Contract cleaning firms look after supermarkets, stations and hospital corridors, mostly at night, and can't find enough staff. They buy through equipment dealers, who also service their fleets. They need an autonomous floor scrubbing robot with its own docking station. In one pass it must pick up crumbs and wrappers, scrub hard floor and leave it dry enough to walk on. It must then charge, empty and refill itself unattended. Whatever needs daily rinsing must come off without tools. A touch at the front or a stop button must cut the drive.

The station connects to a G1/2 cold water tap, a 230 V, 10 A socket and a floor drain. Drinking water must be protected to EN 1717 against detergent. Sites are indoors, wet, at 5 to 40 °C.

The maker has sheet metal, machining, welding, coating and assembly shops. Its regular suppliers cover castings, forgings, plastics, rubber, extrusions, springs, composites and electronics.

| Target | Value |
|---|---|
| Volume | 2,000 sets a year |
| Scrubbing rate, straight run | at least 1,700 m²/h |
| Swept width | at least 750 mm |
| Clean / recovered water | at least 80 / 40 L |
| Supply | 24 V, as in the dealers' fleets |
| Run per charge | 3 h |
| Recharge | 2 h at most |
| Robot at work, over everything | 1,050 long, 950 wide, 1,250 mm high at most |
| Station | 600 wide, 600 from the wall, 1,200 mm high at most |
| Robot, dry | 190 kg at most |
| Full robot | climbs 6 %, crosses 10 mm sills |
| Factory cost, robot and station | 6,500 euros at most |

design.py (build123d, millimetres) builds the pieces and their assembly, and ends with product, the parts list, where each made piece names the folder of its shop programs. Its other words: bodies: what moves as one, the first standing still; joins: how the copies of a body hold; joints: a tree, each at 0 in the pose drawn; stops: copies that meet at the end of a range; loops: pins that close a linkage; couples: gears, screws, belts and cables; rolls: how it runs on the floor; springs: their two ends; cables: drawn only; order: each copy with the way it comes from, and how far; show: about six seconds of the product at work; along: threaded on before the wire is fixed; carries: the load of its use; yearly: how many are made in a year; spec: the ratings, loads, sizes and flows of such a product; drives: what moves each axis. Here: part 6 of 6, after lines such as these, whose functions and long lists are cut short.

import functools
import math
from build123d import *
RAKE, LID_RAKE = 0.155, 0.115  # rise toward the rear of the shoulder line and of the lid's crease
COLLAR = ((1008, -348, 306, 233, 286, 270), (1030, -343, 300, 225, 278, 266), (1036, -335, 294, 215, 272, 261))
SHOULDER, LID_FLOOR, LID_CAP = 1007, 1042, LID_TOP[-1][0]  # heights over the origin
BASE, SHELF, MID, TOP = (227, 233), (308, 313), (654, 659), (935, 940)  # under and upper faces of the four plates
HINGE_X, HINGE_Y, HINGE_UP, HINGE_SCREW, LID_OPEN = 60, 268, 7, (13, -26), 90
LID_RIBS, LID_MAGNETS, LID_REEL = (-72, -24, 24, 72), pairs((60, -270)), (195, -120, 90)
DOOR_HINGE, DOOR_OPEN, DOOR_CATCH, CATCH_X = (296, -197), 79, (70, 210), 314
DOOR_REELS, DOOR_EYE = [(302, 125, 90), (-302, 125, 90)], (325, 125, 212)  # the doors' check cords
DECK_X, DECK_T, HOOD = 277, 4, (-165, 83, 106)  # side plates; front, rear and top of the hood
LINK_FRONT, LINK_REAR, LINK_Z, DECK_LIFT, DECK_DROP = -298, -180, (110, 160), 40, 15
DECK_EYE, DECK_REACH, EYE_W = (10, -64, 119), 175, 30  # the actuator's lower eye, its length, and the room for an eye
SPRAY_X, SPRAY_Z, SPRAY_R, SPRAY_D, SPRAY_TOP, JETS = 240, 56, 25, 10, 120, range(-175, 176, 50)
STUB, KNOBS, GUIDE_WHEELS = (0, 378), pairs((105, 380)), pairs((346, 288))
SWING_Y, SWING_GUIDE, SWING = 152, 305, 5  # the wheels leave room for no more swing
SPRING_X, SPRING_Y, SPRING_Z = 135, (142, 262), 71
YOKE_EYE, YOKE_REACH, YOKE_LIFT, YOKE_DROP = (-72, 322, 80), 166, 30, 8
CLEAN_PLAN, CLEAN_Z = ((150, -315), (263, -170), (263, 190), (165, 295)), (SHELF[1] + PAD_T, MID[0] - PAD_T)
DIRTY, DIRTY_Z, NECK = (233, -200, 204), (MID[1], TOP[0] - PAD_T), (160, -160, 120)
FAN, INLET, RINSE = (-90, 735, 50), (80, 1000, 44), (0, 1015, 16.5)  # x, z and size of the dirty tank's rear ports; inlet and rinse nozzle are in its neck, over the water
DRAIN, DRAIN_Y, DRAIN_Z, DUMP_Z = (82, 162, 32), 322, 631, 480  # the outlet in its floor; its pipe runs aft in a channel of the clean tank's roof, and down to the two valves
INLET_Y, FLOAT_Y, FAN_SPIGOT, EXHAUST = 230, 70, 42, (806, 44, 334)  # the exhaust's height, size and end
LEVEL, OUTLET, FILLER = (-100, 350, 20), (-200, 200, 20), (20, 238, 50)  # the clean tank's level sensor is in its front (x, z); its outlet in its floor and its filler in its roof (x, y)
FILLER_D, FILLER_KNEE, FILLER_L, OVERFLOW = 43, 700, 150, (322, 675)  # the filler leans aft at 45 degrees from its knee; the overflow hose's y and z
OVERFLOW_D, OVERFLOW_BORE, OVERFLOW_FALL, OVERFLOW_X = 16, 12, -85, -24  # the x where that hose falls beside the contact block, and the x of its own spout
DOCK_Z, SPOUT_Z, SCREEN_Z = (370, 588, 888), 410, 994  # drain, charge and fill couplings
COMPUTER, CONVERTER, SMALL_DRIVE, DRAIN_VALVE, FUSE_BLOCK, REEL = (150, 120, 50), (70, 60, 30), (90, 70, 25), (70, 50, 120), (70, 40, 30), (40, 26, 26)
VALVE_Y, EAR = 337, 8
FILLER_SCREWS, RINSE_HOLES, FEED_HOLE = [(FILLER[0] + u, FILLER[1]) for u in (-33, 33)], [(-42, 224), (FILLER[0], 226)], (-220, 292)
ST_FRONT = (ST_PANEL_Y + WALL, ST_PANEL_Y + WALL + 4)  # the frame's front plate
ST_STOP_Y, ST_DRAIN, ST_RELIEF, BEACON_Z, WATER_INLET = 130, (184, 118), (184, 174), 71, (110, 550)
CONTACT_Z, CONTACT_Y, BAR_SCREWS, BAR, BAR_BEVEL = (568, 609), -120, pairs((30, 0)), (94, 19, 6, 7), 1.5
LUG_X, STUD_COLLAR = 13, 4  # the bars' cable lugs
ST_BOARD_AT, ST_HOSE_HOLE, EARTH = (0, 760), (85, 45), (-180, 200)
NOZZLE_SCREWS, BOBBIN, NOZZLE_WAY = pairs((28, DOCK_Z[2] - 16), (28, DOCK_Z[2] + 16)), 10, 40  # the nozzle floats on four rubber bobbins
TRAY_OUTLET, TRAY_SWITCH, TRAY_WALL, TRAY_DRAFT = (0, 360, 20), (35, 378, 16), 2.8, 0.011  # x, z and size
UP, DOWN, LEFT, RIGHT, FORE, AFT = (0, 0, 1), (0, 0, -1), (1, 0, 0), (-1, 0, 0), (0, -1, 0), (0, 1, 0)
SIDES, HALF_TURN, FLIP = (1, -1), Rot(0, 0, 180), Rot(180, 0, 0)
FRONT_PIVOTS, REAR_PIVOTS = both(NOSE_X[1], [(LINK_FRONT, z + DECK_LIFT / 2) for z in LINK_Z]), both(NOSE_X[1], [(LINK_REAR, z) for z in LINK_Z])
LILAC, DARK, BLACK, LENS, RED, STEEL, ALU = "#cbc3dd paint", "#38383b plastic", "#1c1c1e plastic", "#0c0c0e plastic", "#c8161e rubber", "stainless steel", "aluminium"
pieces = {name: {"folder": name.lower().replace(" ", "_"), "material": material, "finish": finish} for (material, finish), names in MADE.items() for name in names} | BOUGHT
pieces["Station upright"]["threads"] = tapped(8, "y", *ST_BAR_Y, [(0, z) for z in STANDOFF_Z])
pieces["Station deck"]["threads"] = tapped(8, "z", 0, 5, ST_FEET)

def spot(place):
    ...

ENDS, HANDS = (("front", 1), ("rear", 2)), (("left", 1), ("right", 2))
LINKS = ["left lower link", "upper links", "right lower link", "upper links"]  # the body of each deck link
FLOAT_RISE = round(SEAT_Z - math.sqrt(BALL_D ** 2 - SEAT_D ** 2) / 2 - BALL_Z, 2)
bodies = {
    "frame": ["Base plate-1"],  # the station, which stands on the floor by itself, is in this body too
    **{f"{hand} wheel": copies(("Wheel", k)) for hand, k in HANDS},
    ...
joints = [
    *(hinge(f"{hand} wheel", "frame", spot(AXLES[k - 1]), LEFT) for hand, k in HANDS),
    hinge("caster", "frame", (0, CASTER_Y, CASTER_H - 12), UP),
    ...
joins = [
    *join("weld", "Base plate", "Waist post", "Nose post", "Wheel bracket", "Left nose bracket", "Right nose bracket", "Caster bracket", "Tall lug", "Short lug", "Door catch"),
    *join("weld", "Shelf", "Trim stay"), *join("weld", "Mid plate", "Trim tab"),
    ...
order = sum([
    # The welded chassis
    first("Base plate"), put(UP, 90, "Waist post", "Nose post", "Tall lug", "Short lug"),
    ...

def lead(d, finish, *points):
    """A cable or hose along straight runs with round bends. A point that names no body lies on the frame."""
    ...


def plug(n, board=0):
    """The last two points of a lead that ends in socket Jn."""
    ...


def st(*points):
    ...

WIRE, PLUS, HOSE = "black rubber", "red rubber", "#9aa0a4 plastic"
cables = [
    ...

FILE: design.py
    # The check cords, which their reels pay out: each is taut just before its hinge's own stop, and takes a hand's force
    *(lead(2, STEEL, (s * (x + REEL[1] / 2), y, DOOR_EYE[2] + 2), (f"{hand} door", s * (DOOR_EYE[0] - 6), y, DOOR_EYE[2] + 2)) for (hand, k), s in zip(HANDS, SIDES) for x, y, turn in DOOR_REELS[:1]),
    lead(2, STEEL, (*LID_REEL[:2], COLLAR[-1][0] + RAKE * LID_REEL[1] + 1), ("lid", *LID_REEL[:2], LID_FLOOR + 3 + RAKE * LID_REEL[1])),
    # Hoses, drawn without their cuffs and clips, simplified: suction, drain, fill, overflow, and the pumps' feed and delivery
    lead(38, WIRE, ("squeegee", *STUB, 85), ("squeegee", *STUB, 125), (44, 353, 205), (60, 350, 255), (103, 336, 302), (108, 332, 380), (135, 320, 520), (135, 320, 680), (INLET[0], INLET_Y, 820), (INLET[0], INLET_Y, 955)),
    lead(31, HOSE, (DRAIN[0], DRAIN_Y, DRAIN_Z - 39), (DRAIN[0], DRAIN_Y + 6, 548), (31, VALVE_Y, DUMP_Z + 28)),
    lead(12, HOSE, (0, 284, DOCK_Z[2] - 19), (0, 284, 830), (*RINSE_HOLES[0], 830), (*RINSE_HOLES[0], 975), (0, 196, RINSE[1]), (0, NECK[2] + 40, RINSE[1])),
    lead(12, HOSE, (RINSE[0], NECK[2] + 24, RINSE[1] - 15), (RINSE[0] + 3, NECK[2] + 33, 968), (*RINSE_HOLES[1], 968), (*RINSE_HOLES[1], 880), (FILLER[0], FILLER[1] - 6, 800), (FILLER[0], FILLER[1] - 6, FILLER_KNEE + 44)),
    lead(OVERFLOW_D, HOSE, (FILLER[0], FILLER[1] + 34, OVERFLOW[1]), (FILLER[0], *OVERFLOW), (OVERFLOW_FALL, *OVERFLOW), (OVERFLOW_FALL, OVERFLOW[0], 545), (OVERFLOW_X, OVERFLOW[0], 475),
         (OVERFLOW_X, OVERFLOW[0], SHELF[1] + DRAIN_VALVE[2])),
    lead(12, HOSE, (OUTLET[0], OUTLET[1] + 24, CLEAN_Z[0] - 34), (FEED_HOLE[0] - 3, FEED_HOLE[1] - 4, CLEAN_Z[0] - 36), (FEED_HOLE[0] - 3, FEED_HOLE[1] - 4, BASE[0])),
    lead(7, HOSE, (FEED_HOLE[0] + 5, FEED_HOLE[1] + 5, BASE[0]), (FEED_HOLE[0] + 5, FEED_HOLE[1] + 5, 283), (-180, 303, 282), (-158, 304, 279)),
    lead(7, HOSE, (-124, 306, 272), (124, 306, 272)),
    *(lead(6, HOSE, (s * 141, 330, 285), (s * 158, 328, 298), (s * 187, 300, 298), (s * 187, 110, 296), (s * 160, 40, 296), (s * 115, -40, 296), (s * 92, -120, 275), (s * 88, -176, 246), (s * 112, -177, 219), (s * 222, -175, 219),
           ("deck", s * SPRAY_X, HOOD[0] - SPRAY_D / 2, 165), ("deck", s * SPRAY_X, HOOD[0] - SPRAY_D / 2, SPRAY_TOP + 20)) for s in SIDES),
    # The station
    *(lead(7, finish, *st((x, 66, 640), (x, 38, 640), (x, 38, DOCK_Z[1] + x), (x, -30, DOCK_Z[1] + x), (lug, -62, z), (lug, CONTACT_Y + BAR[2] + STUD_COLLAR + 20, z)))
      for finish, x, lug, z in ((PLUS, 5, LUG_X, CONTACT_Z[1]), (WIRE, -5, -LUG_X, CONTACT_Z[0]))),
    *(lead(d, finish, *st((x, 120, 684), (x, 120, 729)), *plug(n, 1)) for d, finish, x, n in ((4, PLUS, 40, 1), (3, WIRE, -34, 5))),
    *(lead(3, WIRE, *st((x, 130, 574), (x, 130, z)), *plug(n, 1)) for x, z, n in ((130, 720, 4), (120, 780, 11))),
    lead(3, WIRE, *st((-7, CONTACT_Y + BAR[2] + 11, DOCK_Z[1]), (-7, -60, DOCK_Z[1] + 7), (-7, 29, DOCK_Z[1] + 7), (-14, 52, 690)), *plug(10, 1)),
    lead(3, "#b8c428 rubber", *st((-150, EARTH[1], 540), (EARTH[0] + 4, EARTH[1], 540), (EARTH[0] + 5, EARTH[1], 515.5))),
    lead(3, WIRE, *st((130, 125, 155), (130, 125, 180), (92, 52, 250), (92, 48, 700), (70, 80, 722)), *plug(2, 1)),
    lead(3, WIRE, *st((-15, 78, 475), (-15, 52, 475), (84, 52, 475), (86, 52, 700), (60, 100, 760)), *plug(3, 1)),
    lead(3, WIRE, *st((TRAY_SWITCH[0], 42, TRAY_SWITCH[1]), (TRAY_SWITCH[0], 56, TRAY_SWITCH[1]), (86, 37, 440), (86, 37, 700), (68, 70, 791)), *plug(6, 1)),
    lead(3, WIRE, *st((0, 30, BEACON_Z), (0, 50, BEACON_Z), (60, 52, 69), (150, 95, 69), (180, 114, 72), (180, 114, 200), (91, 40, 260), (91, 40, 700), (75, 85, 791)), *plug(8, 1)),
    lead(3, WIRE, *st((0, ST_STOP_Y + 5, 1000), (10, 120, 965), (75, 72, 955), (85, 47, 945), (85, 47, 860)), *plug(9, 1)),
    lead(3, WIRE, *st((15, 80, 938), (15, 58, 938), (80, 42, 944), (80, 42, 860)), *plug(12, 1)),
    lead(10, HOSE, *st((130, 180, 574), (130, 180, 840), (0, 110, DOCK_Z[2]), (0, ST_FRONT[1] + BOBBIN + 18, DOCK_Z[2]))),
    lead(5, HOSE, *st((18, 112, 346), (18, 112, 453))),
    lead(5, HOSE, *st((20, 90, 453), (20, 90, 425), (78, 46, 425), (78, 46, 545), (78, 135, 545), (100, 135, 545))),
    lead(12, HOSE, *st((*ST_DRAIN, 494), (*ST_DRAIN, 440), (30, 150, 420), (30, 150, 346))),
    lead(19, WIRE, *st((0, 38, TRAY_OUTLET[1]), (0, 85, TRAY_OUTLET[1]), (130, 120, TRAY_OUTLET[1] + 6), (130, 195, 290), (130, 195, 156))),
    lead(14, WIRE, *st((160, 205, 135), (222, 205, 135), (222, 205, 225), (*ST_DRAIN, 225), (*ST_DRAIN, 12))),
    lead(22, WIRE, *st((WATER_INLET[0], 276, WATER_INLET[1] - 48), (WATER_INLET[0], 276, 400), (*ST_RELIEF, 270), (*ST_RELIEF, 38))),
]

product = {
    "name": "Autonomous floor scrubbing robot with docking station",
    "yearly": 2000,
    "pieces": pieces,
    "bodies": bodies,
    "joins": joins,
    "joints": joints,
    "loops": [*({"between": [name, "deck"], "at": spot(at), "axis": list(LEFT)} for name, at in zip(LINKS[1:], REAR_PIVOTS[1:])),
              {"between": ["deck lift", "deck"], "at": list(DECK_EYE), "axis": list(LEFT)}, {"between": ["squeegee lift", "yoke"], "at": list(YOKE_EYE), "axis": list(LEFT)}],
    "stops": [*({"joint": "squeegee", "at": s * SWING, "between": ["Swing plate-1", "Swing pivot-2"]} for s in SIDES),
              *({"joint": "float", "at": at, "between": ["Float ball-1", "Float shut-off-1"]} for at in (0, FLOAT_RISE)),
              {"joint": "bin", "at": 0, "between": ["Debris bin-1", "Drive plate-1"]},
              *({"joint": f"{hand} door", "at": 0, "between": [f"Door magnet-{k}", f"Door catch-{k}"]} for hand, k in HANDS),
              *({"joint": f"{hand} door", "at": DOOR_OPEN, "between": [f"{hand.title()} door-1", "Base plate-1"]} for hand, k in HANDS),
              {"joint": "lid", "at": 0, "between": ["Lid magnet-1", "Lid strike-1"]},
              {"joint": "lid", "at": LID_OPEN, "between": ["Moving hinge leaf-1", "Collar-1"]}],  # lid and doors are caught by their check cords just before these stops
    "couples": [{"follows": f"{end} rotor", "drive": f"{end} roller", "between": [f"Small pulley-{k}", f"Large pulley-{k}"], "belt": f"Belt-{k}"} for end, k in ENDS],
    "springs": [{"copy": f"Centring spring-{k}", "from": ["yoke", [s * SPRING_X, SPRING_Y[0] + 4, SPRING_Z]], "to": ["squeegee", [s * SPRING_X, SPRING_Y[1] - 4, SPRING_Z]]} for k, s in zip((1, 2), SIDES)],

    "drives": [*({"joint": f"{hand} wheel", "by": [f"Hub motor-{k}", f"Wheel-{k}"], "rated": 18, "peak": 40, "speed": 573, "brake": True} for hand, k in HANDS),
               *({"joint": f"{hand} brush", "by": [f"Brush motor-{k}", f"Brush motor shaft-{k}"], "rated": 2, "peak": 4, "speed": 720} for hand, k in HANDS),
               *({"joint": f"{end} roller", "by": [f"Roller motor-{k}", f"Roller motor rotor-{k}"], "rated": 3.6, "peak": 7, "speed": 6000} for end, k in ENDS),
               *({"joint": name, "by": [f"Actuator-{k}", f"Actuator rod-{k}"], "rated": 750, "peak": 900, "speed": 10, "brake": True} for k, name in enumerate(("deck lift", "squeegee lift"), 1))],
    "rolls": {"along": list(FORE), "wheels": [["left wheel", "Wheel-1"], ["right wheel", "Wheel-2"], ["caster wheel", "Caster wheel-1"]]},
    "cables": cables,
    "order": order,
    "show": [{"move": {"deck lift": DECK_LIFT, "squeegee lift": YOKE_LIFT}, "seconds": 1},
             {"light": True, "seconds": 0.3},
             {"move": {"deck lift": 0, "squeegee lift": 0, "left brush": -360, "right brush": 360}, "seconds": 1},
             {"move": {"roll": 700, "left brush": -1800, "right brush": 1800, "front roller": 2880, "rear roller": -2880}, "seconds": 3, "steady": True},
             {"move": {"lid": LID_OPEN, "left door": DOOR_OPEN}, "seconds": 1.2}],
    "carries": [{"on": ["Clean tank-1"], "newtons": 900}, {"on": ["Dirty tank-1"], "newtons": 450}],
    "spec": {"grams": 200000, "volts": 24, "run_hours": 3},  # 170 kg of robot, and an estimated 30 kg of station
}
